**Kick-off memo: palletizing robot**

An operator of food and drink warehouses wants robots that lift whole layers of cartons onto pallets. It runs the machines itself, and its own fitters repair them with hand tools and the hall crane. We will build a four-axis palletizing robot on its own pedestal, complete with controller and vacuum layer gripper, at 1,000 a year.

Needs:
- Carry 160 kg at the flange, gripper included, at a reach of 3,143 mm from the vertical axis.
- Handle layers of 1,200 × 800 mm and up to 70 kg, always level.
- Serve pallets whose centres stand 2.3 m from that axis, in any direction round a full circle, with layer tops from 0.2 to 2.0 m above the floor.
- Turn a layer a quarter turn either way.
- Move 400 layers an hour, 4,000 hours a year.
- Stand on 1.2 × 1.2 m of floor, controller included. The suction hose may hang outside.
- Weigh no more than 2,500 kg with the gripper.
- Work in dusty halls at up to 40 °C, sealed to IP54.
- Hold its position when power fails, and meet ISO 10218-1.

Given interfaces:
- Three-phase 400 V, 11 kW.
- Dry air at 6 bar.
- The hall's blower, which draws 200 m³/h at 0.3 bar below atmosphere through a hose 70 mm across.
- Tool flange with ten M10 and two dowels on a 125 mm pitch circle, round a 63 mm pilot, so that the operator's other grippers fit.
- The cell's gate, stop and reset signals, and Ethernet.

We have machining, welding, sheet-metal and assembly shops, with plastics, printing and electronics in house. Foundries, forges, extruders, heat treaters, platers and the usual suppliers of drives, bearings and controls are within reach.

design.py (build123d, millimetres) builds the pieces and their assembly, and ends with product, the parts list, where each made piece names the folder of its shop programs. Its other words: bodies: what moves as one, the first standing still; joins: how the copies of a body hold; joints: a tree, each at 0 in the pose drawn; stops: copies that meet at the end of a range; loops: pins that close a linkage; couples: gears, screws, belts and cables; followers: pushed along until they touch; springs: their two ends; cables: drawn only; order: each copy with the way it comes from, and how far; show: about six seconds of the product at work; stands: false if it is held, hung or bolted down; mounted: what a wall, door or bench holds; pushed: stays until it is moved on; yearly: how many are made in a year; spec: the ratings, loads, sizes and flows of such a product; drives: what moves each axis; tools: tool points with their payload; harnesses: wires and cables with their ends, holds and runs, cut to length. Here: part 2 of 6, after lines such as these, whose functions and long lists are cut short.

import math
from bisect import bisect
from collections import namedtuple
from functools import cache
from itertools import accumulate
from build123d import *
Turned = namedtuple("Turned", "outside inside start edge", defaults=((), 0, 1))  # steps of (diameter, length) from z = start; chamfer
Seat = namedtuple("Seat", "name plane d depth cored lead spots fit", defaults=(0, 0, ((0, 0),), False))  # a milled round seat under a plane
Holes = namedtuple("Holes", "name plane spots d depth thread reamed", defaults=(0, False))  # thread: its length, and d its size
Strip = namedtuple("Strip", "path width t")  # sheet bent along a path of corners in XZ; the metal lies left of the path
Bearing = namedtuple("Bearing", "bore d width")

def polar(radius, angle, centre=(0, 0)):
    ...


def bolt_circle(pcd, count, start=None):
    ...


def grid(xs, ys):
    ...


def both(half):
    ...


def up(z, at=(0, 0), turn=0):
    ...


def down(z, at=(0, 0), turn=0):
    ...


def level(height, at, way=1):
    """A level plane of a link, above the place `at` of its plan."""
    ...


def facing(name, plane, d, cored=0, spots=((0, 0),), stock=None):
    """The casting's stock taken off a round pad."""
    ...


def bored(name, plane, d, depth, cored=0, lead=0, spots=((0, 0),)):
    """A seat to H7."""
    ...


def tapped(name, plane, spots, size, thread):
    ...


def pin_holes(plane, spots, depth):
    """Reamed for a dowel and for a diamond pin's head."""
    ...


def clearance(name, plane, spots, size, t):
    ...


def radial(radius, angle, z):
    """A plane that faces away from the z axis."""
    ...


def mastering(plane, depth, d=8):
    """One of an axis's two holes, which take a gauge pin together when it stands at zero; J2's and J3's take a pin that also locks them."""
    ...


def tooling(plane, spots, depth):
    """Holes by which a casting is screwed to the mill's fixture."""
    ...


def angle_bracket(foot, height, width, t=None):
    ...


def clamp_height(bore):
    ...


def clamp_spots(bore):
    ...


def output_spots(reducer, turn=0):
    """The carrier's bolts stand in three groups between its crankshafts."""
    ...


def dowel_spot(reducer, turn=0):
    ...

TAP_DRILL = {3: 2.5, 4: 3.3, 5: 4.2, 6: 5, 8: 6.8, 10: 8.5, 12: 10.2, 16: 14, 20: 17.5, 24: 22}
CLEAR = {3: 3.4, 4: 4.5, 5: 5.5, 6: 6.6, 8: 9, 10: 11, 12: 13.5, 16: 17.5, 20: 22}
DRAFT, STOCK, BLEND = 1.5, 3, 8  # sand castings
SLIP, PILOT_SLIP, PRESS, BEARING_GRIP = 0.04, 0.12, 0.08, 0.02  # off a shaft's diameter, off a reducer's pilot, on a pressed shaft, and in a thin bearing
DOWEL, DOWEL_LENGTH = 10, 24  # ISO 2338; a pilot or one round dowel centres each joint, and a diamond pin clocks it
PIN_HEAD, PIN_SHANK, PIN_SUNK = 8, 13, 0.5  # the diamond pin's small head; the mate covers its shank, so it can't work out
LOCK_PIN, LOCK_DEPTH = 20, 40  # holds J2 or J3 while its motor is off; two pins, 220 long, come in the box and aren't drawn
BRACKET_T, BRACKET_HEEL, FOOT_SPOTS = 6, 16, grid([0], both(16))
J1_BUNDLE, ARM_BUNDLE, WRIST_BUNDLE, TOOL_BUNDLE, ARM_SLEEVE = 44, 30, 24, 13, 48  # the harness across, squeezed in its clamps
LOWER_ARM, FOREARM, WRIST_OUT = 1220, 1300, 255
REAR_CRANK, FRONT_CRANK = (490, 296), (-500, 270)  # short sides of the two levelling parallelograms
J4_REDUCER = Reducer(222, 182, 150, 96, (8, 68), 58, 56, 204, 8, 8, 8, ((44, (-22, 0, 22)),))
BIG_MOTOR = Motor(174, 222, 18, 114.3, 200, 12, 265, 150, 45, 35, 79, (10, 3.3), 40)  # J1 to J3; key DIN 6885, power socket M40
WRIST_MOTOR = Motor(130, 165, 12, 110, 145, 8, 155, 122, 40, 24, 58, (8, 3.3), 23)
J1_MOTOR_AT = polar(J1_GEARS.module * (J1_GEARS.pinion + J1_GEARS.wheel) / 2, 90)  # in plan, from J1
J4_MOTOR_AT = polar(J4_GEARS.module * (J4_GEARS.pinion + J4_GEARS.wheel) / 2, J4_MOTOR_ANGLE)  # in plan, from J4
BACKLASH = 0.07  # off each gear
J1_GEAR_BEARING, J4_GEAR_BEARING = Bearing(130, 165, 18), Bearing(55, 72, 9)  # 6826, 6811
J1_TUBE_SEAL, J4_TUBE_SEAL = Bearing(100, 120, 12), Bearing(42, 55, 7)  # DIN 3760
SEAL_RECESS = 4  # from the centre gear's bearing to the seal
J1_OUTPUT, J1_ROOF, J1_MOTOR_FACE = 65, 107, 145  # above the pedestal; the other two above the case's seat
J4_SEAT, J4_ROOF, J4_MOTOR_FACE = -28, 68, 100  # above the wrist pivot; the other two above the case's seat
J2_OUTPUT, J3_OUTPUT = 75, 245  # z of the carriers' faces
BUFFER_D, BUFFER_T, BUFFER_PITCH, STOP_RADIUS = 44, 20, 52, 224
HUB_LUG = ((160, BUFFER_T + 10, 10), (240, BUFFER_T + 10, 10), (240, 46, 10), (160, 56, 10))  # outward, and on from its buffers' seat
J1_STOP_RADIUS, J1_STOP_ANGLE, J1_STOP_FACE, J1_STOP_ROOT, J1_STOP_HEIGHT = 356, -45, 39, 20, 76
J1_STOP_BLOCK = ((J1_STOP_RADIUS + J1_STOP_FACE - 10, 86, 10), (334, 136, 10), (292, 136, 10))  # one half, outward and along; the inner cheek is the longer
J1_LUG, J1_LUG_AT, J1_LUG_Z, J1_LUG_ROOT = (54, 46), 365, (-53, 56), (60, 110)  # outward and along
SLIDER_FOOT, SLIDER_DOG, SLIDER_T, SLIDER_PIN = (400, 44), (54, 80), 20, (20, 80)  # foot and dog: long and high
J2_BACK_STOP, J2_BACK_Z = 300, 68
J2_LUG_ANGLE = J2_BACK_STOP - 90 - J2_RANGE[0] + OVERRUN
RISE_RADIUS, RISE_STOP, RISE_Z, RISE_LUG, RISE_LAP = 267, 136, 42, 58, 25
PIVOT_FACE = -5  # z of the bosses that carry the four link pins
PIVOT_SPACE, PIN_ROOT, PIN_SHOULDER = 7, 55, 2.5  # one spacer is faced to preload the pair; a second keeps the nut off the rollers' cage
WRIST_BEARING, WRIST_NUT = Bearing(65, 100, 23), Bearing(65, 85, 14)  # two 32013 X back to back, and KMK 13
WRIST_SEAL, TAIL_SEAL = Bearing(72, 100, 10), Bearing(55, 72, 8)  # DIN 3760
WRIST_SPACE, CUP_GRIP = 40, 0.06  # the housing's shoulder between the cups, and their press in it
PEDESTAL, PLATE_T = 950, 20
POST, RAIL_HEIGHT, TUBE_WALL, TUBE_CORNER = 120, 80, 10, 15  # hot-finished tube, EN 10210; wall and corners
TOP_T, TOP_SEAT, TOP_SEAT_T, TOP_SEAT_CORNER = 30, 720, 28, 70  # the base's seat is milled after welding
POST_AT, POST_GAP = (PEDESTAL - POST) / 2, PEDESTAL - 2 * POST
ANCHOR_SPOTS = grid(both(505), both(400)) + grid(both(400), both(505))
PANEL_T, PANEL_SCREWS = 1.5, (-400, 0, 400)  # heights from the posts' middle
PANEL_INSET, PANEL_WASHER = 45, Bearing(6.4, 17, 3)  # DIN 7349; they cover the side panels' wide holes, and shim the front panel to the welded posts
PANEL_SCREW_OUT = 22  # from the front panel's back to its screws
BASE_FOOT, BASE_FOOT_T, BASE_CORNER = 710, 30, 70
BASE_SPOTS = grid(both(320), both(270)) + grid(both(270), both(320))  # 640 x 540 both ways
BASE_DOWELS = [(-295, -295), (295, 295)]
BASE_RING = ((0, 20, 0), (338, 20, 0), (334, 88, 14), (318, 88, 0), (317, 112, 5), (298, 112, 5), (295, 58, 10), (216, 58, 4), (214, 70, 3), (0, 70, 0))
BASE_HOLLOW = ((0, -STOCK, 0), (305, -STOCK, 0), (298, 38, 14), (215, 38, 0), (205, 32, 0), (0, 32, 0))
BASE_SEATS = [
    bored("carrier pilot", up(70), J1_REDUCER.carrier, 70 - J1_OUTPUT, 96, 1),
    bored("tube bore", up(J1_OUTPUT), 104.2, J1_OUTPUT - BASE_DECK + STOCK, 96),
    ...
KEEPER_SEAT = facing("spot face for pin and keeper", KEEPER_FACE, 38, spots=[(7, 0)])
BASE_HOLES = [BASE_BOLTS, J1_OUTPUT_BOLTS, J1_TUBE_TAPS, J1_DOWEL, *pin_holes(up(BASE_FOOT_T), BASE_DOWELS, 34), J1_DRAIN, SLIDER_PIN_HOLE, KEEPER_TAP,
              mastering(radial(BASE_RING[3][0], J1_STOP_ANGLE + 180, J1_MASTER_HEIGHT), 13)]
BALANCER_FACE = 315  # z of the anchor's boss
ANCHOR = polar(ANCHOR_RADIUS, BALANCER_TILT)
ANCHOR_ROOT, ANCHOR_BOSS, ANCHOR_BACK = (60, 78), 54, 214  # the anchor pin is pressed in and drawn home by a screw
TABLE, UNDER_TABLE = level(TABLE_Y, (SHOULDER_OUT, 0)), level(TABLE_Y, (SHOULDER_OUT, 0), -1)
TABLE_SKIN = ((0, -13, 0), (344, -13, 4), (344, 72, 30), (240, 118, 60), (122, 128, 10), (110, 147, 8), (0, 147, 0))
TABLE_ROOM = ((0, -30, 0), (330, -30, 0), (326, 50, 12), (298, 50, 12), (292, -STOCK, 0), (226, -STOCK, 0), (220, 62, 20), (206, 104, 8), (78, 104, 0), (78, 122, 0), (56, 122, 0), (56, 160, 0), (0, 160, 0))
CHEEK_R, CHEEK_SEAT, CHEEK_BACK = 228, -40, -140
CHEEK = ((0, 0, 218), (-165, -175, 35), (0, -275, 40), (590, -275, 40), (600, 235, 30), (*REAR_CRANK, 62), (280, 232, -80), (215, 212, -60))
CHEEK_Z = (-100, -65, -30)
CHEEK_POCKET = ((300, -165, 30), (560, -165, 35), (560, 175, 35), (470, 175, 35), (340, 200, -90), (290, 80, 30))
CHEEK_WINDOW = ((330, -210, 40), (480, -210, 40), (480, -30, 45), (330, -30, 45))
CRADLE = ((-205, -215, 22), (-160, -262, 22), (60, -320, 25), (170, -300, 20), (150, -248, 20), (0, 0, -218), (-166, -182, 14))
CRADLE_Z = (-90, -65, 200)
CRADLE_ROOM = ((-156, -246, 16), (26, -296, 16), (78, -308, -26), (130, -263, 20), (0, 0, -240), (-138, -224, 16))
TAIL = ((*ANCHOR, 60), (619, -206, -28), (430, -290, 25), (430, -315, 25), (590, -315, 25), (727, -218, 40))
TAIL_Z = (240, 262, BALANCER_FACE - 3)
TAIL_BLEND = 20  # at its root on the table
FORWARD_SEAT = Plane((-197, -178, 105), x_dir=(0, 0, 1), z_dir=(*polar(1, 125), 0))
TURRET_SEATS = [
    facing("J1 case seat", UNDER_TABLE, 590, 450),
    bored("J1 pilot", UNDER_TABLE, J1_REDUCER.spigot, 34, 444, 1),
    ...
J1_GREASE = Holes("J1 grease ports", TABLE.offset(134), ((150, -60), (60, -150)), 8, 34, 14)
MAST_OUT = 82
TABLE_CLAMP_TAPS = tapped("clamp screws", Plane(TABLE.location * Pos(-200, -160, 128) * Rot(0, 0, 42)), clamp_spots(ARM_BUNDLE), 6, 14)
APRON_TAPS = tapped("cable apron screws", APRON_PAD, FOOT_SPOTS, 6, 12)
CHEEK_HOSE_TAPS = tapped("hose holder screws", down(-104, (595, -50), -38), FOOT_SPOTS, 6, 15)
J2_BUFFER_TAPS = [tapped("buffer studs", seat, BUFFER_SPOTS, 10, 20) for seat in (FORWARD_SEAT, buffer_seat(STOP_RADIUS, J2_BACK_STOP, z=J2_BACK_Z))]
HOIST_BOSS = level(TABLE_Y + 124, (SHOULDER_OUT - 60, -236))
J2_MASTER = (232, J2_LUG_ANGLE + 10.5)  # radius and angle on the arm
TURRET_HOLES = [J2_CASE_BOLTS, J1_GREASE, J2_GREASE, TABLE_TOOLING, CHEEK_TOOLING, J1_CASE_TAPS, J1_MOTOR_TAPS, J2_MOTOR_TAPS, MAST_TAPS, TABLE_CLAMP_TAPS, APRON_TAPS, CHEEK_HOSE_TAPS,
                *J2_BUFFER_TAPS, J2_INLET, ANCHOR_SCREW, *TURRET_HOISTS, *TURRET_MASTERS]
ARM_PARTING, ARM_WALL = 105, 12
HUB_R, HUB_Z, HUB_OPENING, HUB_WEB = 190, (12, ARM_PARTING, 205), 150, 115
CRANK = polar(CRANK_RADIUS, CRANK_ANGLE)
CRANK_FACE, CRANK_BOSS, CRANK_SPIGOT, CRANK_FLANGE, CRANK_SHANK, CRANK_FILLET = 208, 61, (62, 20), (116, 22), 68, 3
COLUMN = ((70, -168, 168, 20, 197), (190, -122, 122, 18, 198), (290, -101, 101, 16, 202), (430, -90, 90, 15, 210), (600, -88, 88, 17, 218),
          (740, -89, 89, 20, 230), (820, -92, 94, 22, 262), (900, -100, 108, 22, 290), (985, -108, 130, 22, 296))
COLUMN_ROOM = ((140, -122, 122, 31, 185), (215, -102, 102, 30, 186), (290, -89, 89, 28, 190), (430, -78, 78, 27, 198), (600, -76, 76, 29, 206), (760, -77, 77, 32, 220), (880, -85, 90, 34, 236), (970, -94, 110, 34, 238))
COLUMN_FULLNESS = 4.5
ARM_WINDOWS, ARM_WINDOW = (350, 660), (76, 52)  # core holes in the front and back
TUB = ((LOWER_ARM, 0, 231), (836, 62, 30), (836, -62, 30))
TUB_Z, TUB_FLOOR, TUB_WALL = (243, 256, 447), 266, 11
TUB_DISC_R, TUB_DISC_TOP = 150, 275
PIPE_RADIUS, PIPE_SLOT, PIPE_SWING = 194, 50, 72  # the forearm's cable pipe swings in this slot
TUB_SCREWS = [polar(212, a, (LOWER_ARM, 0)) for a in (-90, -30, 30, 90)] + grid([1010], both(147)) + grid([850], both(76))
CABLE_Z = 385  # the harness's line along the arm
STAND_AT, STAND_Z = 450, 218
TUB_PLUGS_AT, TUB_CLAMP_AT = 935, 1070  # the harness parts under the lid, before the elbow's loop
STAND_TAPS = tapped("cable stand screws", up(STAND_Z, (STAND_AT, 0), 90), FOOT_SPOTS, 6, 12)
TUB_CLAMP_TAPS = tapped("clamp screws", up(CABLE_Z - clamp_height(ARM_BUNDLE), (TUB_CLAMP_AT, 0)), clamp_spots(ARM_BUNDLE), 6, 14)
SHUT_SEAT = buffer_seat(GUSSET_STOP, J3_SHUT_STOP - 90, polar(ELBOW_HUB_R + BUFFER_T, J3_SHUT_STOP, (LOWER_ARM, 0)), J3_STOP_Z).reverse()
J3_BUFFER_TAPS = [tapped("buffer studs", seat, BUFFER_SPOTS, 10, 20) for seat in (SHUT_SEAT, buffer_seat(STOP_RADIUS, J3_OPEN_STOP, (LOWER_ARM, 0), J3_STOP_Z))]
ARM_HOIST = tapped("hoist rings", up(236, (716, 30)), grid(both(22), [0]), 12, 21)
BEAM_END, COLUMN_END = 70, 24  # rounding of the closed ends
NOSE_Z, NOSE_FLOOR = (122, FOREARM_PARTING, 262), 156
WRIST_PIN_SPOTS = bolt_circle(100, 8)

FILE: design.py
# ---------------------------------------------------------------- wrist

WRIST_PLAN, UNDER_WRIST = level(J4_SEAT, (-WRIST_OUT, 0)), level(J4_SEAT, (-WRIST_OUT, 0), -1)
J4_MOTOR_SEAT = level(J4_SEAT + J4_MOTOR_FACE, (J4_MOTOR_AT[0] - WRIST_OUT, J4_MOTOR_AT[1]))
GEAR_CASE, GEAR_CASE_Z = ((0, 0, 116), (160, -94, 20), (155, 115, 25), (60, 115, 25)), (-STOCK, 12, 148)  # in plan, from J4
WRIST_DECK, WRIST_DECK_Z = ((0, 0, 100), (140, -80, 18), (260, 40, 20), (260, 200, 20), (-60, 200, 20)), J4_MOTOR_FACE + STOCK
WRIST_ROOM = ((0, -20, 0), (89, -20, 0), (89, 65, 0), (24, 65, 0), (24, 120, 0), (0, 120, 0))
KNUCKLE, KNUCKLE_Z = ((0, 0, 72), (-100, 95, 22), (-100, -6, 20)), (18, 66, 112)
KNUCKLE_POCKET = ((118, -81, 15), (171, -79, 15), (171, -51, 15), (135, -51, 15))  # in plan, open below
KNUCKLE_BACK, KNUCKLE_FRONT, CUP_SUNK = 14, 118, 3
BACK_SEAT = CUP_SUNK + WRIST_BEARING.width
FRONT_SEAT = KNUCKLE_FRONT - KNUCKLE_BACK - BACK_SEAT - WRIST_SPACE
CASE_RIBS = [polar(111, a) for a in (157.5, 202.5, 225, 247.5)]
HORN, HORN_Z = ((*FRONT_CRANK, 56), (-345, 30, 20), (-250, 30, 15), (-250, 122, 15)), (-72, -54, -36)
HORN_RIB = ((-58, 112, 8), (40, 110, 8), (40, 205, 8), (10, 205, 8))  # seen from the front
HORN_RIB_X = -338
WRIST_SEATS = [
    facing("J4 case seat", UNDER_WRIST, 236, 176),
    bored("J4 pilot", UNDER_WRIST, J4_REDUCER.spigot, 65, 176, 1),
    facing("gear room roof", UNDER_WRIST.offset(-J4_ROOF), 110, 46),
    bored("centre gear bearing", UNDER_WRIST.offset(-J4_ROOF), J4_GEAR_BEARING.d, J4_GEAR_BEARING.width, 46, 0.5),
    bored("tube seal", UNDER_WRIST.offset(-J4_ROOF - J4_GEAR_BEARING.width), J4_TUBE_SEAL.d, SEAL_RECESS + J4_TUBE_SEAL.width, 46),
    Seat("inner ring relief", UNDER_WRIST.offset(-J4_ROOF - J4_GEAR_BEARING.width), 65, 2, 46),
    facing("J4 motor seat", J4_MOTOR_SEAT, 168, 100),
    bored("J4 motor pilot", J4_MOTOR_SEAT, WRIST_MOTOR.pilot, 8, 100, 1),
    facing("cap seat", down(KNUCKLE_BACK), 134, 80),
    bored("back cup seat", down(KNUCKLE_BACK), WRIST_BEARING.d - CUP_GRIP, BACK_SEAT, 80, 1),
    Seat("shoulder", down(KNUCKLE_BACK + BACK_SEAT), 90, WRIST_SPACE + 1, 80),
    facing("knuckle face", up(KNUCKLE_FRONT), 134, 80),
    bored("front cup seat", up(KNUCKLE_FRONT), WRIST_BEARING.d - CUP_GRIP, FRONT_SEAT, 80, 1),
    facing("horn boss", up(PIVOT_FACE, FRONT_CRANK), 104),
    bored("link pin bore", up(PIVOT_FACE, FRONT_CRANK), 40, PIN_ROOT + 3, 0, 1),
]
WRIST_CAP_SPOTS = bolt_circle(114, 6)
J4_CASE_TAPS = tapped("J4 case bolts", UNDER_WRIST, bolt_circle(J4_REDUCER.pcd, J4_REDUCER.bolts), 8, 18)
J4_MOTOR_TAPS = tapped("J4 motor bolts", J4_MOTOR_SEAT, bolt_circle(WRIST_MOTOR.pcd, 4), 8, 16)
WRIST_CAP_TAPS = tapped("cap screws", down(KNUCKLE_BACK), WRIST_CAP_SPOTS, 6, 14)
J4_GREASE = Holes("J4 grease ports", WRIST_PLAN.offset(WRIST_DECK_Z), ((-30, -62), (30, -62)), 8, 40, 14)
BRACKET_X, BRACKET_Y = -70, 112  # the junction bracket's pad, in plan
BRACKET_TAPS = tapped("junction bracket screws", Plane((BRACKET_X, 20, -BRACKET_Y), x_dir=(0, 0, -1), z_dir=(1, 0, 0)), FOOT_SPOTS, 6, 12)
DECK_TOOLING = tooling(WRIST_PLAN.offset(WRIST_DECK_Z), [(150, -55)], 18)
HORN_TOOLING = [tooling(up(HORN_Z[2]), ((-420, 170), (-300, 150)), 38), *(tooling(side(z, (-50, 80)), [(0, 0)], 48) for side, z in ((up, KNUCKLE_Z[2]), (down, KNUCKLE_Z[0])))]
WRIST_CLAMP_TAPS = tapped("clamp screws", down(-170, (-222, 40), 153), clamp_spots(TOOL_BUNDLE), 6, 14)
TUBE_BUSH = Bearing(26, 2 * WRIST_ROOM[3][0] + 0.5, 8)  # keeps the tool's lines off the turning tube
WRIST_MASTER = mastering(Plane(WRIST_PLAN.location * radial(GEAR_CASE[0][2], 180, GEAR_CASE_Z[1]).location), 14)  # a forked gauge reaches from here to the flange
WRIST_HOLES = [J4_GREASE, DECK_TOOLING, *HORN_TOOLING, J4_CASE_TAPS, J4_MOTOR_TAPS, WRIST_CAP_TAPS, BRACKET_TAPS, WRIST_CLAMP_TAPS, WRIST_MASTER]
WRIST_STACK = 2 * WRIST_BEARING.width + WRIST_SPACE
WRIST_COLLAR = NOSE_FLOOR - KNUCKLE_BACK - CUP_SUNK - WRIST_STACK  # from the pin's flange to the first bearing
WRIST_PIN = Turned(((120, 12), (74 - SLIP, 34), (WRIST_SEAL.bore, WRIST_COLLAR - 34), (65, WRIST_STACK - 4), (61, 4), (65, 16), (TAIL_SEAL.bore, 12)), ((42, 12 + WRIST_COLLAR + WRIST_STACK + 28),), -12)
WRIST_PIN_HOLES = [clearance("flange screws", down(-12), WRIST_PIN_SPOTS, 8, 12)]
WRIST_SPACER = Turned(((72, WRIST_SPACE),), ((65.2, WRIST_SPACE),), 0, 0.5)
WRIST_CAP_T, WRIST_CAP_SPIGOT = 23, CUP_SUNK - 0.5
WRIST_CAP = Turned(((WRIST_BEARING.d - CUP_GRIP - SLIP, WRIST_CAP_SPIGOT), (128, WRIST_CAP_T)),
                   ((90, WRIST_CAP_SPIGOT + WRIST_CAP_T - TAIL_SEAL.width), (TAIL_SEAL.d, TAIL_SEAL.width)), -WRIST_CAP_SPIGOT, 0.5)
WRIST_CAP_HOLES = [clearance("cap screws", up(WRIST_CAP_T), WRIST_CAP_SPOTS, 6, WRIST_CAP_T)]
FLANGE_T = 30
TOOL_FLANGE = Turned(((160, FLANGE_T + 3),), ((63, 8), (40, FLANGE_T - 11), (72.2, 3), (J4_REDUCER.carrier, 3)), 0, 0.5)  # face after ISO 9409-1: ten M10 and two dowels on 125, round a pilot of 63
TOOL_SPOTS = [polar(62.5, a) for a in range(0, 360, 30) if a % 180 != 90]
TOOL_DOWELS = bolt_circle(125, 2, 90)
FLANGE_SEATS = [Seat("screw seats", down(0), 14, 10, 0, 0, output_spots(J4_REDUCER))]
FLANGE_BOLTS = Holes("carrier screws", down(10), output_spots(J4_REDUCER), CLEAR[8], FLANGE_T - 9)
TOOL_TAPS = tapped("tool screws", down(0), TOOL_SPOTS, 10, 16)
TOOL_DOWEL_HOLES = Holes("tool dowels", down(0), TOOL_DOWELS, DOWEL, 14, 0, True)
J4_DOWEL = Holes("carrier dowel", up(FLANGE_T), dowel_spot(J4_REDUCER), PIN_HEAD, 13, 0, True)
FLANGE_MASTER = mastering(radial(TOOL_FLANGE.outside[0][0] / 2, 180, FLANGE_T / 2), 8)
FLANGE_HOLES = [FLANGE_BOLTS, TOOL_TAPS, TOOL_DOWEL_HOLES, J4_DOWEL, FLANGE_MASTER]

# ---------------------------------------------------------------- cable and hose brackets

CLAMP_LENGTH = 30
HOSE_D, HOSE_PORT, HOLDER_WIDTH = 70, 81, 96
SHORT_HOSE_HOLDER, HOSE_HOLDER, LONG_HOSE_HOLDER = (angle_bracket(28, reach + HOLDER_WIDTH / 2, HOLDER_WIDTH) for reach in (75, 150, 280))
HOSE_BOOM = angle_bracket(40, 700 + HOLDER_WIDTH / 2, HOLDER_WIDTH, 8)  # it carries the hose past the motors and outside the pedestal's corners
GUIDE_NUT = Bearing(80, 92, 10)  # M80 x 2
HOSE_GUIDE = Turned(((GUIDE_NUT.bore, 14), (GUIDE_NUT.bore - 3, 4), (GUIDE_NUT.d, 14)), ((HOSE_D + 2, 32),), -18, 1)
RAIL_TAPS = tapped("hose holder screws", Plane((POST / 2, 0, 310), x_dir=(0, 0, 1), z_dir=(1, 0, 0)), FOOT_SPOTS, 6, TUBE_WALL + 3)
CASE_BACK, LOW_CLAMP = 220, 300  # the controller's back from J1; the clamp on the axis, above the floor plate
# Each bracket: its strip, the leg that carries the clamp, the clamp's place on that leg, and its bore.
CABLE_BRACKETS = {
    "arm": (angle_bracket(clamp_height(J1_BUNDLE) + BRACKET_T, CASE_BACK + 42, 60), 1, Pos(CASE_BACK, 0, BRACKET_T) * Rot(0, 0, 90), J1_BUNDLE),
    "mast": (angle_bracket(MAST_OUT - clamp_height(J1_BUNDLE), 72, 76), 1, Pos(52, 0) * Rot(180, 0, 0), J1_BUNDLE),
    "apron": (angle_bracket(42, 125, 84), 1, Pos(84, 0) * Rot(180, 0, -35), ARM_SLEEVE),
    "stand": (angle_bracket(clamp_height(ARM_SLEEVE) + BRACKET_T, CABLE_Z - STAND_Z + 44, 50), 1, Pos(CABLE_Z - STAND_Z, 0, BRACKET_T) * Rot(0, 0, 90), ARM_SLEEVE),
    "junction": (Strip(((-BRACKET_HEEL, 0), (152, 0), (152, 45), (208, 45)), 110, BRACKET_T), 2, Pos(36, -20, BRACKET_T), WRIST_BUNDLE),
}
AIR_SPOTS, AIR_THREAD, SOCKET_SPOT, SOCKET_THREAD = grid((66, 130), [30]), 20, (98, 30), 16  # on the junction bracket's first leg
BULKHEAD = 20  # half the length of a union

# ---------------------------------------------------------------- gripper (z = 0 at the flange's face)

BOX, BOX_SEAM = (1200, 800), 4  # the top stands back from the walls for its weld
ADAPTER, ADAPTER_T, SPREADER, SPREADER_T = (400, 280), 12, (420, 440), 8
BOX_PLATE_T, BOX_WALL, GASKET_T, GASKET_GAP, FOAM_T = 5, 205, 2, 1.6, 12
POST_HEIGHT, POST_FLATS = 66, 32
GRIP_POST = Turned(((12, 26), (9.4, 6), (38, POST_HEIGHT)), (), -32, 1.3)
POST_TAP = tapped("adapter bolt", up(POST_HEIGHT), [(0, 0)], 12, 24)
PILLAR = Turned(((30, BOX_WALL + GASKET_GAP),), (), 0, 0.5)
BOX_TOP = -ADAPTER_T - POST_HEIGHT - SPREADER_T
BOX_BOTTOM = BOX_TOP - 2 * BOX_PLATE_T - BOX_WALL - GASKET_GAP
POST_SPOTS = grid(both(140), both(112))
PILLAR_SPOTS = grid(both(420), (-210, 0, 210)) + grid([0], both(280))
RIB, RIB_AT, RUB_STRIP, RUB_STRIP_T = 7, -167, (BOX[0] - 20, 12), 3
RUB_SPOTS = grid([145 * (k - 3.5) for k in range(8)], [0])
RUB_TAPS = tapped("rubbing strip screws", radial(RIB, 90, RIB_AT), RUB_SPOTS, 4, 6.5)
BOX_WALL_T, BOX_HAUNCH = 6, 20  # the vacuum bends the walls at every pick; a haunch stiffens them under the top's weld
WALL_SECTION = ((0, 0), (-15, 0), (-15, -4), (-BOX_WALL_T, -BOX_HAUNCH), (-BOX_WALL_T, 8 - BOX_WALL), (-24, 8 - BOX_WALL), (-24, -BOX_WALL), (-3, -BOX_WALL), (-3, -BOX_WALL - GASKET_GAP), (0, -BOX_WALL - GASKET_GAP),
                (0, RIB_AT - 5), (RIB, RIB_AT - 5), (RIB, RIB_AT + 5), (0, RIB_AT + 5))  # outward, up; the lip below stops the gasket's squeeze
RIM_INSET = 14
LONG_RIM, SHORT_RIM = (-540, -324, -108, 108, 324, 540), (-300, -100, 100, 300)
RIM_SPOTS = grid(LONG_RIM, both(BOX[1] / 2 - RIM_INSET)) + grid(both(BOX[0] / 2 - RIM_INSET), SHORT_RIM)
VALVE_PLATE_SPOTS = RIM_SPOTS + POST_SPOTS + PILLAR_SPOTS
VALVE_PLATE_HOLES = clearance("valve plate screws", down(0), VALVE_PLATE_SPOTS, 5, BOX_PLATE_T)
CELL_PITCH, CELL_D, NOZZLE_D, FOAM_CORNER = 70, 42, 1.5, 5
CELL_SPOTS = grid([CELL_PITCH * (k - 7.5) for k in range(16)], [CELL_PITCH * (k - 4.5) for k in range(10)])
NOZZLES = Holes("nozzles", up(BOX_PLATE_T), CELL_SPOTS, NOZZLE_D, BOX_PLATE_T + 0.4)
SUNK_HEAD, FOAM_ACCESS = 11.2, 12  # ISO 10642 M5, and the hole over it in the foam
SPIGOT_AT, SPIGOT_SPOTS = (-515, 170), bolt_circle(88, 4)
SPIGOT = Turned(((104, 6), (60, 122), (62, 12)), ((54, 140),), 0, 0.5)
SPIGOT_HOLES = [clearance("flange screws", down(0), SPIGOT_SPOTS, 5, 6)]
HOSE_CUFF, CUFF_AT = Bearing(SPIGOT.outside[1][0] - 0.6, HOSE_D + 2, 28), 98
BREATHER_AT, BREATHER_D, BREATHER_SPOTS, PILOT_AT = (0, 100), 50, grid(both(42), [125]), (-35, -82)  # on the vacuum valve under the spigot
PILOT_IN, PILOT_OUT, BLOW_OFF_D = up(BOX_PLATE_T + 14, PILOT_AT), Plane((-32, 47, 30), z_dir=(0, 1, 0)), 8
VALVE_AT, VALVE_SPOTS, VALVE_PORTS, PORT_HEIGHT = (-485, -320), grid([0], both(42)), grid([60], (-22, 0, 22)), 30
VALVE_HEIGHT, VALVE_COIL, COIL_SPOTS = 52, Bearing(12, 28, 36), grid((-32, 0, 32), [0])
MODULE_AT, MODULE_SPOTS = (-70, -180), grid(both(102), [18])
MODULE_PORTS = ((104, -6), (-104, -18), (-104, 4))  # from the wrist, to the valves, to the vacuum switch
SWITCH_AT, SWITCH_PORT = (-300, -250), Plane((0, 26, 38), z_dir=(0, 1, 0))
TOOL_BORE = 44
PILLAR_HOLES = [tapped("top bolt", up(BOX_WALL + GASKET_GAP), [(0, 0)], 12, 26), tapped("bottom screw", down(0), [(0, 0)], 5, 14)]
BOX_TOP_HOLES = [tapped("valve screws", up(BOX_PLATE_T, VALVE_AT), VALVE_SPOTS, 5, 8)]
TOOL_CLAMP_TAPS = tapped("clamp screws", up(SPREADER_T, (180, -186)), clamp_spots(TOOL_BUNDLE), 6, SPREADER_T + 3)
SPREADER_HOLES = [TOOL_CLAMP_TAPS, tapped("module screws", up(SPREADER_T, MODULE_AT), MODULE_SPOTS, 5, 11)]
ADAPTER_HOLES = [clearance("tool screws", up(ADAPTER_T), TOOL_SPOTS, 10, ADAPTER_T), *pin_holes(up(ADAPTER_T), TOOL_DOWELS[::-1], ADAPTER_T + 2)]


def rim_taps(places):
    return [tapped("valve plate screws", down(-BOX_WALL), grid(places, [RIM_INSET]), 5, 11)]


# ---------------------------------------------------------------- controller (across and up, seen through its door)

# The case is welded tight and has no vent; door and operator panel are screwed to its front frame on foam seals. The 150 W that arise in it leave through its walls, with 15 K.
CASE_WIDTH, CASE_HEIGHT, CASE_DEPTH, CASE_T = 684, 910, 247, 3
CASE = Strip(((CASE_DEPTH, CASE_HEIGHT), (0, CASE_HEIGHT), (0, 0), (CASE_DEPTH, 0)), CASE_WIDTH, CASE_T)
DOOR_WINDOW, DOOR_AT, PANEL_WINDOW, PANEL_AT = (638, 686), (0, 379), (638, 104), (0, 830)
WINDOW_CORNER, COVER_LAP, DOOR_T = 6, 26, 2
DOOR_SEAL, DOOR_GAP = (6, 2.5), 1.8  # foam strip, wide and thick; the rivet nuts' heads or a groove stop its squeeze
CASE_FEET = grid(both(290), (60, 190))  # across, from the back
# The other 1.3 kW stay outside. The transformer stands in the pedestal, and heat sink and braking resistor reach through the back wall into a duct.
# Two fans blow 280 m3/h from the pedestal up this duct and out over the roof, which warms the air by 14 K. They are changed behind the pedestal's front panel.
DUCT_AT, DUCT_WIDTH, DUCT_DEPTH, DUCT_FLOOR, DUCT_ROOF, DUCT_T = -20, 304, 150, 385, 966, 1.5
DUCT = Strip(((CASE_DEPTH, DUCT_ROOF), (-DUCT_DEPTH, DUCT_ROOF), (-DUCT_DEPTH, DUCT_FLOOR), (0, DUCT_FLOOR)), DUCT_WIDTH, DUCT_T)
FAN, FAN_T, FAN_SPOTS, FAN_PLACES = 120, 38, grid(both(52.5), both(52.5)), grid([DUCT_DEPTH / 2], both(82))  # under the duct's floor
TRANSFORMER, TRANSFORMER_AT, TRANSFORMER_FEET = (210, 170, 250), (235, -240), grid(both(85), both(100))
# Bought units on the back wall: place, and width, height, depth. All that is ever changed or plugged lies behind the door.
UNITS = {"Servo amplifier": ([(DUCT_AT, 560)], (300, 260, 180)), "Processor": ([(-255, 560)], (110, 260, 180)), "Power supply": ([(200, 475)], (90, 90, 120)),
         "Contactor": ([(275, 250), (185, 250)], (76, 80, 95)), "Air service unit": ([(-250, 300)], (110, 70, 70)), "Braking resistor": ([(DUCT_AT, PANEL_AT[1])], (300, 64, 32))}
UNIT_EAR = 9
SINK_WINDOWS, SINK_DEPTH, FINS, FIN_PITCH, FIN_T = {"Servo amplifier": (264, 238), "Braking resistor": (264, 42)}, 140, 19, 14, 4
# Their sockets: across, underside (-1) or top (1), out from the wall, diameter (a terminal strip's length if negative).
PORTS = {
    "Servo amplifier": {**{f"power {k + 1}": (60 * k - 114, -1, 150, motor.socket) for k, motor in enumerate([BIG_MOTOR] * 3 + [WRIST_MOTOR])}, **{f"encoder {k + 1}": (60 * k - 114, -1, 85, 16) for k in range(4)},
                        "mains": (110, -1, 120, -50), "earth": (120, -1, 50, -14), "24 V": (-30, 1, 80, -16), "stop": (40, 1, 80, -26), "battery": (-70, 1, 150, -12), "bus": (-120, 1, 130, -18), "resistor": (100, 1, 18, -30)},
    "Processor": {"tool": (20, -1, 120, 16), "bus": (30, 1, 160, -18), "network": (-15, 1, 110, -18), "pendant": (25, 1, 110, -28), "stop": (30, 1, 50, -24), "24 V": (-30, 1, 60, -16)},
    "Power supply": {"mains": (16, -1, 105, -24), "24 V": (-16, 1, 100, -24), "board": (16, 1, 70, -24)},
    "Contactor": {"lower": (0, -1, 70, -44), "upper": (0, 1, 70, -44), "coil": (0, 1, 32, -44)},
    "Air service unit": {"air 1": (0, -1, 45, 17), "air 2": (30, -1, 45, 17), "supply": (-30, -1, 45, 17)},
    "Braking resistor": {"resistor": (100, -1, 18, -30)},
}
CABLE_PORT_AT, CABLE_PORT, FAN_PORT_AT = (0, 110), 84, (270, 565)
MAINS_PORT, MAINS_CABLE, SECONDARY_CABLE, PRIMARY_AT, SECONDARY_AT = 25, 11.4, 17, (195, 90), (275, 90)
AIR_PORT_AT, NETWORK_PORT_AT, BATTERY_AT, BATTERY_PORT_AT, MODE_AT, BUTTON_AT, BREAKER_AT = grid((-295, -250, -115, -47, 20, 70, 205), [PANEL_AT[1]])
PENDANT_PORT_AT, GATE_PORT_AT, MAINS_PORT_AT, PANEL_STUD = grid((125, 290), (PANEL_AT[1] - 25, PANEL_AT[1] + 25))
BUTTON, BREAKER, BREAKER_SPOTS, HANDLE_T = (36, 44, 48), (76, 84, 80), grid(both(24), both(24)), 13
PANEL_HOLE, SWITCH_PEG, SWITCH_PEG_D = 22.5, [(0, 17)], 3.2  # the peg keeps a switch from turning
BOARD_T, BOARD_CORNER, STANDOFF, STANDOFF_D = 1.6, 3, 12, 4.2
STOP_BOARD, STOP_BOARD_AT = (160, 100), (235, 655)
BATTERY_BOARD, BATTERY_PORT = (110, 84), 16
CELL_HOLDERS = [Pos(-38 if k % 2 else 14, 18 * (1.5 - k)) * Rot(0, 0, 0 if k % 2 else 180) for k in range(4)]  # their plus pins
HOLDER_PEGS, PEG_D = ((2.75, 6), (49.23, -6)), 2.64  # Keystone 2460
BATTERY_BOX, BATTERY_WALL, BATTERY_BOX_SPOTS = (170, 100, 38), 2.5, grid(both(94), [0])


def shifted(spots, by):
    return [(x + by[0], y + by[1]) for x, y in spots]


def board_spots(size):
    return grid([*both(size[0] / 2 - 5), *[0] * (size == STOP_BOARD)], both(size[1] / 2 - 5))


def unit_spots(name):
    width, height, _ = UNITS[name][1]
    return grid(both(width / 2 - 8), both(height / 2 + UNIT_EAR))


def grown(size, by):
    return size[0] + 2 * by, size[1] + 2 * by


def cover_spots(window, at, sides=()):
    """The screws of door or panel stand outside its seal."""
    width, height = grown(window, COVER_LAP / 2)
    return shifted(grid((-300, -100, 100, 300), both(height / 2)) + grid(both(width / 2), sides), at)


DOOR_SPOTS, PANEL_SPOTS, BATTERY_SPOTS = cover_spots(DOOR_WINDOW, DOOR_AT, (-190, 0, 190)), cover_spots(PANEL_WINDOW, PANEL_AT), shifted(BATTERY_BOX_SPOTS, BATTERY_AT)
CASE_WALL = Plane((CASE_T, 0, 0), x_dir=(0, 1, 0), z_dir=(1, 0, 0))
RIVET_NUT, RIVET_NUT_LENGTH = {4: 6, 5: 7, 6: 9}, 18  # their holes
UNIT_NUTS = Holes("unit screws", CASE_WALL, [spot for name in UNITS for at in UNITS[name][0] for spot in shifted(unit_spots(name), at)], RIVET_NUT[5], CASE_T)
CABLE_ARM_NUTS = Holes("cable arm screws", Plane((0, 0, LOW_CLAMP), x_dir=(0, 1, 0), z_dir=(-1, 0, 0)), FOOT_SPOTS, RIVET_NUT[6], CASE_T)
FAN_NUTS = Holes("fan screws", down(DUCT_FLOOR, (-DUCT_DEPTH, 0)), [spot for at in FAN_PLACES for spot in shifted(FAN_SPOTS, at)], RIVET_NUT[4], DUCT_T)
EARTH_WASHER, FLOOR_WASHER, EARTH_STUD, LUG_T = Bearing(6.4, 11, 0.7), Bearing(8.4, 15, 0.8), 12, 1  # DIN 6798
CASE_STUDS, DOOR_STUD = [(305, 520), (70, 340), (305, 450), (-110, 60), (110, 60)], (0, 70)  # on the case: mains, amplifier, panel, door, transformer
CASE_FLOOR_SPOTS = CASE_FEET + shifted(TRANSFORMER_FEET, TRANSFORMER_AT)
FLOOR_TAPS = tapped("controller screws", up(PLATE_T), [(-across, CASE_BACK + deep) for across, deep in CASE_FLOOR_SPOTS], 8, PLATE_T + 3)
FLOOR_HOLES = [FLOOR_TAPS, clearance("anchors", up(PLATE_T), ANCHOR_SPOTS, 20, PLATE_T)]
HOIST_TAPS = tapped("hoist rings", up(TOP_T), grid(both(POST_AT), both(POST_AT)), 20, TOP_T + 5)
TOP_SEAT_HOLES = [tapped("base bolts", up(TOP_SEAT_T), BASE_SPOTS, 20, TOP_SEAT_T + 5), Holes("base dowels", up(TOP_SEAT_T), BASE_DOWELS, DOWEL, 14, 0, True)]
POST_HOLES = [tapped(name, Plane((way * POST / 2, 0, 0), x_dir=(0, 1, 0), z_dir=(way, 0, 0)), grid([y], PANEL_SCREWS), 6, TUBE_WALL + 3)
              for name, way, y in (("side panel screws", 1, 0), ("front panel screws", -1, PANEL_INSET - PANEL_SCREW_OUT - POST / 2))]

# ---------------------------------------------------------------- features


def belt(circles, grow=0):
    """The outline drawn taut round circles (x, y, radius), anticlockwise; a negative radius is a hollow."""
    rounds = [(Vector(x, y), r + grow) for x, y, r in circles]
    normals = []
    for (a, ra), (b, rb) in zip(rounds, rounds[1:] + rounds[:1]):
        heading = math.degrees(math.atan2((b - a).Y, (b - a).X) - math.acos((ra - rb) / (b - a).length))
        normals.append(heading)
    edges = []
    for k, (centre, r) in enumerate(rounds):
        enter, leave = normals[k - 1], normals[k]
        sweep = (leave - enter) % 360 if r > 0 else -((enter - leave) % 360)
        after, r_after = rounds[(k + 1) % len(rounds)]
        edges.append(Edge.make_three_point_arc(*(centre + Vector(polar(r, enter + sweep * part)) for part in (0, 0.5, 1))))
        edges.append(Edge.make_line(centre + Vector(polar(r, leave)), after + Vector(polar(r_after, leave))))
    return Wire(edges)


def oblong(length, width, r, at=(0, 0)):
    return [(at[0] + sx * (length / 2 - r), at[1] + sy * (width / 2 - r), r) for sx, sy in ((1, 1), (-1, 1), (-1, -1), (1, -1))]


def slab(circles, heights, edges=(0, 0), grow=0, plane=Plane.XY):
    """A cast slab from the first height to the last, widest at the middle one and drafted from there; edges: radii below and above."""
    slope, wires = math.tan(math.radians(DRAFT)), []
    for z in sorted(set(heights)):
        size = grow - slope * abs(z - heights[1])
        rim = belt(circles, size) if len(circles) > 1 else Wire.make_circle(circles[0][2] + size, up(0, circles[0][:2]))
        wires.append(rim.moved(Pos(0, 0, z)))
    solid = Solid.make_loft(wires, ruled=True)
    for radius, end in zip(edges, (0, -1)):
        if radius:
            solid = solid.fillet(radius, solid.faces().sort_by(Axis.Z)[end].edges())
    return solid.moved(plane.location)


def boss(at, radius, root, top, edge=0, plane=Plane.XY):
    """A round boss that narrows from its root."""
    return slab([(*at, radius)], (min(root, top), root, max(root, top)), (0, edge) if top > root else (edge, 0), plane=plane)


def rounded_wire(corners):
    """A closed outline through corners (x, y, radius)."""
    points, ends = [Vector(c[0], c[1]) for c in corners], []
    for k, (point, corner) in enumerate(zip(points, corners)):
        back, on = (points[k - 1] - point).normalized(), (points[(k + 1) % len(points)] - point).normalized()
        half, r = math.radians(back.get_angle(on)) / 2, corner[2]
        ends.append([point + back * (r / math.tan(half)), point + (back + on).normalized() * (r / math.sin(half) - r), point + on * (r / math.tan(half))] if r else [point])
    arcs = [Edge.make_three_point_arc(*end) for end in ends if len(end) == 3]
    return Wire(arcs + [Edge.make_line(a[-1], b[0]) for a, b in zip(ends, ends[1:] + ends[:1])])


def spun(corners, plane=Plane.XY):
    """A body of revolution through corners (radius, height, rounding)."""
    return Solid.revolve(Plane.XZ * Face(rounded_wire(corners)), 360, Axis.Z).moved(plane.location)


def contour(steps, start, edge, way):
    """Corners (radius, z) of turned steps, every outer edge chamfered; way is 1 outside and -1 in a bore."""
    points, z = [], start
    for k, (d, length) in enumerate(steps):
        r = d / 2
        before = way * (r - steps[k - 1][0] / 2) if k else 2 * edge
        after = way * (r - steps[k + 1][0] / 2) if k + 1 < len(steps) else 2 * edge
        points += [(r - way * min(edge, before), z), (r, z + min(edge, before))] if before > 0 else [(r, z)]
        z += length
        points += [(r, z - min(edge, after)), (r - way * min(edge, after), z)] if after > 0 else [(r, z)]
    return [p for p, q in zip(points, points[1:] + [(-1, 0)]) if math.dist(p, q) > 1e-6]


def contours(shape):
    """Outside and inside of a turned piece, both rising along z; a bore shorter than the piece is blind."""
    outside, inside = contour(shape.outside, shape.start, shape.edge, 1), contour(shape.inside, shape.start, shape.edge, -1)
    if inside and inside[-1][1] < outside[-1][1] - 1e-6:
        inside[-2:] = [(inside[-2][0], inside[-1][1]), (0, inside[-1][1]), (0, outside[-1][1])]
    return outside, inside or [(0, shape.start), (0, outside[-1][1])]


def turn(shape):
    outside, inside = contours(shape)
    with BuildSketch(Plane.XZ, mode=Mode.PRIVATE) as half:
        Polygon(*outside, *reversed(inside), align=None)
    revolve(half.sketch, Axis.Z)


def disc(d, z0, z1, mode=Mode.ADD, spots=((0, 0),)):
    with Locations(*[(*spot, (z0 + z1) / 2) for spot in spots]):
        Cylinder(d / 2, z1 - z0, mode=mode)


def ring(bore, d, z0, z1, mode=Mode.ADD):
    with BuildSketch(up(z0), mode=Mode.PRIVATE) as section:
        Circle(d / 2)
        Circle(bore / 2, mode=Mode.SUBTRACT)
    extrude(section.sketch, z1 - z0, mode=mode)


def block(xs, ys, zs, mode=Mode.ADD):
    with Locations((xs[0], ys[0], zs[0])):
        Box(xs[1] - xs[0], ys[1] - ys[0], zs[1] - zs[0], align=Align.MIN, mode=mode)


def sink(corners, plane, spots):
    tool = spun([(*corner, 0) for corner in corners])
    add([tool.moved(plane.location * Pos(*spot)) for spot in spots], mode=Mode.SUBTRACT)


def mill(seats):
    """Round seats with a flat floor and a lead-in chamfer."""
    for seat in seats:
        r = seat.d / 2
        mouth = [(r, -seat.lead), (r + seat.lead + 0.2, 0.2)] if seat.lead else [(r, 0.2)]
        sink([(0, -seat.depth), (r, -seat.depth), *mouth, (0, 0.2)], seat.plane, seat.spots)


def drill(groups):
    """Drilled, reamed and tapped holes, with the drill's point."""
    for holes in groups:
        r = (TAP_DRILL[holes.d] if holes.thread else holes.d) / 2
        thread = [(r, -holes.thread), (holes.d / 2, -holes.thread)] if holes.thread else []
        sink([(0, -holes.depth - r / math.tan(math.radians(59))), (r, -holes.depth), *thread, (holes.d / 2, 0.2), (0, 0.2)], holes.plane, holes.spots)

def plate(outline, t, *holes):
    """A flat piece; holes are (diameter, spots)."""
    with BuildSketch(mode=Mode.PRIVATE) as blank:
        add(Face(outline))
        for d, spots in holes:
            with Locations(*spots):
                Circle(d / 2, mode=Mode.SUBTRACT)
    extrude(blank.sketch, t, dir=(0, 0, 1))


def rims(piece):
    """The edges of outline and windows, on a piece's lowest and highest face."""
    faces = piece.faces().sort_by(Axis.Z)
    return [edge for face in (faces[0], faces[-1]) for wire in face.wires() if len(wire.edges()) > 1 for edge in wire.edges()]


def top_rim(piece):
    return piece.faces().sort_by(Axis.Z)[-1].outer_wire().edges()


def strip_rims(piece, strip):
    """The edges of a bent strip's sides and ends."""
    ends = piece.faces().filter_by(lambda face: math.isclose(face.area, strip.width * strip.t))
    return (piece.faces().filter_by(Plane.XZ) + ends).edges()


def bend_radius(t):
    return t if t <= BRACKET_T else 1.5 * t


def fold(strip):
    """Bent sheet, as wide to one side of y = 0 as to the other."""
    points, radius = [Vector(p) for p in strip.path], bend_radius(strip.t)
    ways = [(b - a).normalized() for a, b in zip(points, points[1:])]
    near, far = [], []
    for point, before, after in zip(points, ways[:1] + ways, ways + ways[-1:]):
        mitre = Vector(-(before + after).Y, (before + after).X) * (strip.t / (1 + before.dot(after)))
        bend = round(before.cross(after).Z, 6)
        near.append((point.X, point.Y, bend and radius + strip.t * (bend > 0)))
        far.append(((point + mitre).X, (point + mitre).Y, bend and radius + strip.t * (bend < 0)))
    extrude(Plane.XZ * Face(rounded_wire(near + far[::-1])), strip.width / 2, both=True)


def leg(strip, k):
    """The plane of a strip's k-th leg: origin at its first corner, x along it, the metal above it."""
    (x0, z0), (x1, z1) = strip.path[k:k + 2]
    return Plane((x0, 0, z0), x_dir=(x1 - x0, 0, z1 - z0), z_dir=(z0 - z1, 0, x1 - x0))


def pierce(strip, k, d, spots):
    with Locations(*[leg(strip, k).location * Pos(*spot, strip.t / 2) for spot in spots]):
        Cylinder(d / 2, strip.t + 1, mode=Mode.SUBTRACT)


def cut_teeth(module, teeth, z0, z1):
    """Involute gaps, 20 degrees; a tooth stands on +x."""
    pitch_r, pressure = module * teeth / 2, math.radians(20)
    base_r, root_r, tip_r = pitch_r * math.cos(pressure), pitch_r - 1.25 * module, pitch_r + 1.2 * module

    def half_gap(r):
        at_r = math.acos(min(base_r / r, 1))
        return math.degrees((math.pi * module / 2 + BACKLASH) / (2 * pitch_r) + math.tan(at_r) - at_r - math.tan(pressure) + pressure)

    low = max(base_r, root_r)
    radii = [low + (tip_r - low) * share for share in (0, 0.12, 0.35, 0.65, 1)]
    flanks = [[polar(r, 180 / teeth + side * half_gap(r)) for r in radii] for side in (-1, 1)]
    roots = [polar(root_r, 180 / teeth + side * half_gap(low)) for side in (-1, 1)] if root_r < low else []
    with BuildSketch(up(z0), mode=Mode.PRIVATE) as gap:
        with BuildLine():
            for flank in flanks:
                ThreePointArc(*flank[:3])
                ThreePointArc(*flank[2:])
            Polyline(flanks[0][0], *roots, flanks[1][0])
            Line(flanks[0][-1], flanks[1][-1])
        make_face()
    cutter = Solid.extrude(gap.sketch.face(), (0, 0, z1 - z0))
    with PolarLocations(0, teeth):
        add(cutter, mode=Mode.SUBTRACT)


def section(x, y0, y1, z0, z1, fullness, mid):
    """The rounded outline of a link at x, widest at the parting `mid` and drafted from there."""
    y, half, edges = (y0 + y1) / 2, (y1 - y0) / 2, []
    for high in (z1 - mid, z0 - mid):
        lean = math.tan(math.radians(2 * DRAFT)) * abs(high)
        turns = [k * math.pi / 400 for k in range(401)]
        rise = [abs(math.sin(t)) ** (2 / fullness) if 0 < k < 400 else 0 for k, t in enumerate(turns)]
        fine = [Vector(x, y + (half - lean * r) * math.copysign(abs(math.cos(t)) ** (2 / fullness), math.cos(t)), mid + high * r) for t, r in zip(turns, rise)]
        run = [0, *accumulate((b - a).length for a, b in zip(fine, fine[1:]))]
        spots = [(bisect(run, s := run[-1] * k / 12) - 1, s) for k in range(1, 12)]
        points = [fine[0], *(fine[i] + (fine[i + 1] - fine[i]) * ((s - run[i]) / (run[i + 1] - run[i])) for i, s in spots), fine[-1]]
        ways = [Vector(0, -lean, way * high).normalized() * (run[-1] / 12) for way in (1, -1)]
        edges.append(Edge.make_spline(points, ways, parameters=list(range(13)), scale=False))
    return Wire(edges)


def evened(rows, count=28):
    """Rows at even steps, on curves that pass through the given ones without overshooting them."""
    steps = [math.hypot(b[0] - a[0], 4 * max(abs(v - u) for u, v in zip(a[1:], b[1:]))) for a, b in zip(rows, rows[1:])]
    rates = [[(v - u) / h for u, v in zip(a, b)] for a, b, h in zip(rows, rows[1:], steps)]
    slopes = [rates[0], *([2 * p * q / (p + q) if p * q > 0 else 0 for p, q in zip(a, b)] for a, b in zip(rates, rates[1:])), rates[-1]]
    for i in range(count):
        s, k = i * sum(steps) / (count - 1), 0
        while k < len(steps) - 1 and s > steps[k]:
            s, k = s - steps[k], k + 1
        t, h = s / steps[k], steps[k]
        yield [(1 + 2 * t) * (1 - t) ** 2 * a + t * (1 - t) ** 2 * h * p + t * t * (3 - 2 * t) * b + t * t * (t - 1) * h * q for a, b, p, q in zip(rows[k], rows[k + 1], slopes[k], slopes[k + 1])]


def limb(rows, fullness, mid, edge=0, wall=0):
    """A smooth link along x through its rows; edge rounds its far end; with a wall, the room inside it."""
    rows = [(x, y0 + wall, y1 - wall, z0 + wall, z1 - wall) for x, y0, y1, z0, z1 in rows]
    if edge:
        x, y0, y1, z0, z1 = rows.pop()
        for angle in (0, 20, 40, 60, 78):
            across, along = polar(edge - wall, angle)
            inset = edge - wall - across
            rows.append((x - edge + along, y0 + inset, y1 - inset, z0 + inset / 2, z1 - inset / 2))
    return Solid.make_loft([section(*row, fullness, mid) for row in evened(rows)])


# ---------------------------------------------------------------- castings


def bracket_pad(taps, depth):
    return slab(oblong(40, 56, 12), (-depth, -depth, 0), plane=taps.plane)


def buffer_pad(taps):
    return slab(oblong(2 * BUFFER_PITCH + 4, 80, 10, (0, 19)), (-80, -80, 0), plane=taps.plane)


def hub_lug(angle, heights):
    return slab(HUB_LUG, heights, (4, 4), plane=up(0, turn=angle))


def rise_lug(angle, side, root):
    """One of the two lugs that lap past each other between rocker and forearm; side: its middle from the buffer's seat."""
    top = RISE_Z + math.copysign(RISE_LAP, RISE_Z - root)
    return slab(oblong(RISE_LUG, RISE_LUG, 6, (RISE_RADIUS, side)), (min(root, top), root, max(root, top)), grow=math.tan(math.radians(DRAFT)) * abs(RISE_Z - root), plane=up(0, turn=angle))


@cache
def base_casting():
    stop, high = up(0, turn=J1_STOP_ANGLE), J1_STOP_HEIGHT
    with BuildPart() as casting:
        add(slab(oblong(BASE_FOOT, BASE_FOOT, BASE_CORNER), (-STOCK, -STOCK, BASE_FOOT_T), (0, 5)))
        add(spun(BASE_RING))
        fillet(casting.edges(Select.NEW), BLEND)
        add(slab([*J1_STOP_BLOCK, (0, 0, -306), *((x, -y, r) for x, y, r in reversed(J1_STOP_BLOCK))], (J1_STOP_ROOT, J1_STOP_ROOT, high), (0, 4), plane=stop))
        add(slab(oblong(SLIDER_T + 5, SLIDER_FOOT[0], 5, (J1_STOP_RADIUS, 0)), (BASE_FOOT_T, high + 4, high + 4), plane=stop), mode=Mode.SUBTRACT)
        add(spun(BASE_HOLLOW), mode=Mode.SUBTRACT)
        add(boss((0, 0), 49, 75, 25), mode=Mode.SUBTRACT)
    return casting.part


def make_base():
    with BuildPart() as base:
        add(base_casting())
        split(bisect_by=Plane.XY)
        mill([*BASE_SEATS, KEEPER_SEAT])
        drill(BASE_HOLES)
    return base.part


@cache
def turret_skin():
    (low, high), lug = J1_LUG_Z, Plane(TABLE.location * Rot(0, 0, J1_STOP_ANGLE + 180))
    with BuildPart() as skin:
        add(slab(CHEEK, CHEEK_Z, (10, 10)))
        for recess in (slab(CHEEK_POCKET, (-46, -20, -20), (8, 0)), slab(CHEEK_POCKET, (-110, -110, -70), (0, 8)), slab(CHEEK_WINDOW, (-115, -15, -15))):
            add(recess, mode=Mode.SUBTRACT)
        add(slab([(0, 0, CHEEK_R)], (CHEEK_BACK + 12, CHEEK_Z[1] - 1, CHEEK_SEAT + STOCK), (14, 6)))
        add(spun(TABLE_SKIN, TABLE))
        add(boss((0, 0), 203, CHEEK_Z[0], CHEEK_BACK - STOCK, 2))
        add(boss(REAR_CRANK, 50, CHEEK_Z[1], PIVOT_FACE + STOCK))
        add(slab(CRADLE, CRADLE_Z, (0, 6)))
        add(slab(CRADLE_ROOM, (-110, -110, 175), (0, 8)), mode=Mode.SUBTRACT)
        add([bracket_pad(APRON_TAPS, 20), bracket_pad(CHEEK_HOSE_TAPS, 40), slab(oblong(36, 66, 10), (-35, -35, 0), plane=TABLE_CLAMP_TAPS.plane)])
        add([slab(oblong(2 * BUFFER_PITCH + 4, 54, 24), (-30, -30, 0), (0, 2), plane=FORWARD_SEAT), buffer_pad(J2_BUFFER_TAPS[1])])
        add(slab(oblong(186, 186, 40, J1_MOTOR_AT), (30, 30, J1_MOTOR_FACE + STOCK), plane=TABLE))
        fillet(skin.edges(Select.NEW), BLEND)
        add([boss(spot, 15, -25, 0, 2, J1_GREASE.plane) for spot in J1_GREASE.spots])
        add(slab(TAIL, TAIL_Z, (10, 10)))
        fillet(skin.edges(Select.NEW), TAIL_BLEND)
        add(slab([(*ANCHOR, ANCHOR_BOSS)], (ANCHOR_BACK, TAIL_Z[1], BALANCER_FACE + STOCK), (6, 0)))
        add(boss((0, 0), 22, -25, 0, 2, HOIST_BOSS))
        add(slab(oblong(*J1_LUG_ROOT, 14, (J1_LUG_AT - 20, 0)), (-10, high - 6, high - 6), (3, 4), plane=lug))
        add(slab(oblong(*J1_LUG, 8, (J1_LUG_AT, 0)), (low, high, high), (3, 4), plane=lug))
    return skin.part


@cache
def turret_casting():
    with BuildPart() as casting:
        add(turret_skin())
        add(spun(TABLE_ROOM, TABLE), mode=Mode.SUBTRACT)
        add(boss(J1_MOTOR_AT, 54, 160, 45, 6, TABLE), mode=Mode.SUBTRACT)  # the pinion's well
        add(boss((0, 0), 204, CHEEK_Z[2] + 2, CHEEK_SEAT + STOCK), mode=Mode.SUBTRACT)
        add(boss((0, 0), 162, -20, CHEEK_BACK + 34, 12), mode=Mode.SUBTRACT)  # J2 grease room
        add(boss((0, 0), 54, -90, CHEEK_BACK - 10), mode=Mode.SUBTRACT)
        add([boss(at, d / 2 - 3, face + 10, face - root - 8, 5) for at, face, d, root in ((REAR_CRANK, PIVOT_FACE, 40, PIN_ROOT), (ANCHOR, BALANCER_FACE, *ANCHOR_ROOT))], mode=Mode.SUBTRACT)
    return casting.part


def make_turret():
    with BuildPart() as turret:
        add(turret_casting())
        mill(TURRET_SEATS)
        drill(TURRET_HOLES)
    return turret.part


def core_hole(x, z, size, y0, y1):
    """An oval hole along y that carries a core."""
    oval = belt([((size[0] - size[1]) * side / 2, 0, size[1] / 2) for side in (-1, 1)])
    return Solid.extrude(Plane((x, y0, z), x_dir=(1, 0, 0), z_dir=(0, 1, 0)) * Face(oval), (0, y1 - y0, 0))


def lid_bosses(grow=0):
    return [boss(spot, 14 + grow, TUB_FLOOR + 50 if spot[0] > LOWER_ARM - 1 else TUB_Z[1], TUB_Z[2] + STOCK) for spot in TUB_SCREWS]


def column_pads():
    """They reach through the wall, to give their threads depth."""
    return [slab(oblong(2 * BUFFER_PITCH, 48, 20), (-34, -34, 0), plane=SHUT_SEAT), slab(oblong(80, 36, 16), (-36, -36, 0), plane=ARM_HOIST.plane)]


@cache
def lower_arm_skin():
    elbow, rim = (LOWER_ARM, 0), TUB_Z[2] + STOCK
    with BuildPart() as skin:
        add(limb(COLUMN, COLUMN_FULLNESS, ARM_PARTING, COLUMN_END))
        add(slab([(0, 0, HUB_R)], HUB_Z, (6, 14)))
        add(slab(TUB, (*TUB_Z[:2], rim), (10, 0)))
        fillet(skin.edges(Select.NEW), BLEND)
        add(slab(oblong(2 * BUFFER_PITCH + 8, 90, 10, (0, -16)), (0, 30, 30), plane=SHUT_SEAT), mode=Mode.SUBTRACT)
        add([bracket_pad(STAND_TAPS, 30), *column_pads(), buffer_pad(J3_BUFFER_TAPS[1])])
        add(hub_lug(J2_LUG_ANGLE, (HUB_Z[0] + 4, ARM_PARTING, J2_BACK_Z + BUFFER_PITCH + 4)))
        add(boss(polar(*J2_MASTER), LOCK_PIN / 2 + 11, ARM_PARTING, HUB_Z[0] + 2))  # round the locking pin
        add(boss((0, 0), HUB_OPENING, HUB_Z[2] + 5, HUB_WEB + STOCK, 14), mode=Mode.SUBTRACT)
        add(boss((0, 0), 174, 0, J2_OUTPUT - 5, 4), mode=Mode.SUBTRACT)
        add(boss(CRANK, CRANK_BOSS, HUB_WEB - 5, CRANK_FACE + STOCK))
        add(boss(CRANK, 28, CRANK_FACE + 10, HUB_WEB - 10, 8), mode=Mode.SUBTRACT)
        add(slab(TUB, (TUB_FLOOR, rim + 1, rim + 1), (6, 0), -TUB_WALL), mode=Mode.SUBTRACT)
        add(slab([(*elbow, TUB_DISC_R)], (J3_OUTPUT - 5 - STOCK, TUB_Z[1], TUB_DISC_TOP + STOCK), (0, 4)))
        add(lid_bosses())
        add(slab(oblong(36, 72, 12, (TUB_CLAMP_AT, 0)), (TUB_Z[1], TUB_Z[1], TUB_CLAMP_TAPS.plane.origin.Z)))
    return skin.part


@cache
def lower_arm_core():
    with BuildPart() as core:
        add(limb(COLUMN_ROOM, COLUMN_FULLNESS, ARM_PARTING, ARM_WALL))
        disc(2 * HUB_R + 4, 0, 300, Mode.SUBTRACT)
        add(column_pads(), mode=Mode.SUBTRACT)
        add([core_hole(x, ARM_PARTING, ARM_WINDOW, -150, 150) for x in ARM_WINDOWS])
    return core.part


@cache
def lower_arm_casting():
    with BuildPart() as casting:
        add(lower_arm_skin())
        add(lower_arm_core(), mode=Mode.SUBTRACT)
        with BuildSketch(up(TUB_Z[0] - 5, (LOWER_ARM, 0))):
            SlotArc(Edge.make_three_point_arc(*(polar(PIPE_RADIUS, a) for a in (-PIPE_SWING, 0, PIPE_SWING))), PIPE_SLOT)
        extrude(amount=70, mode=Mode.SUBTRACT)
        with BuildSketch(Plane.YZ.offset(790)):
            with Locations((0, CABLE_Z)):
                Circle(ARM_SLEEVE / 2 + 6)
        extrude(amount=45, mode=Mode.SUBTRACT)
    return casting.part
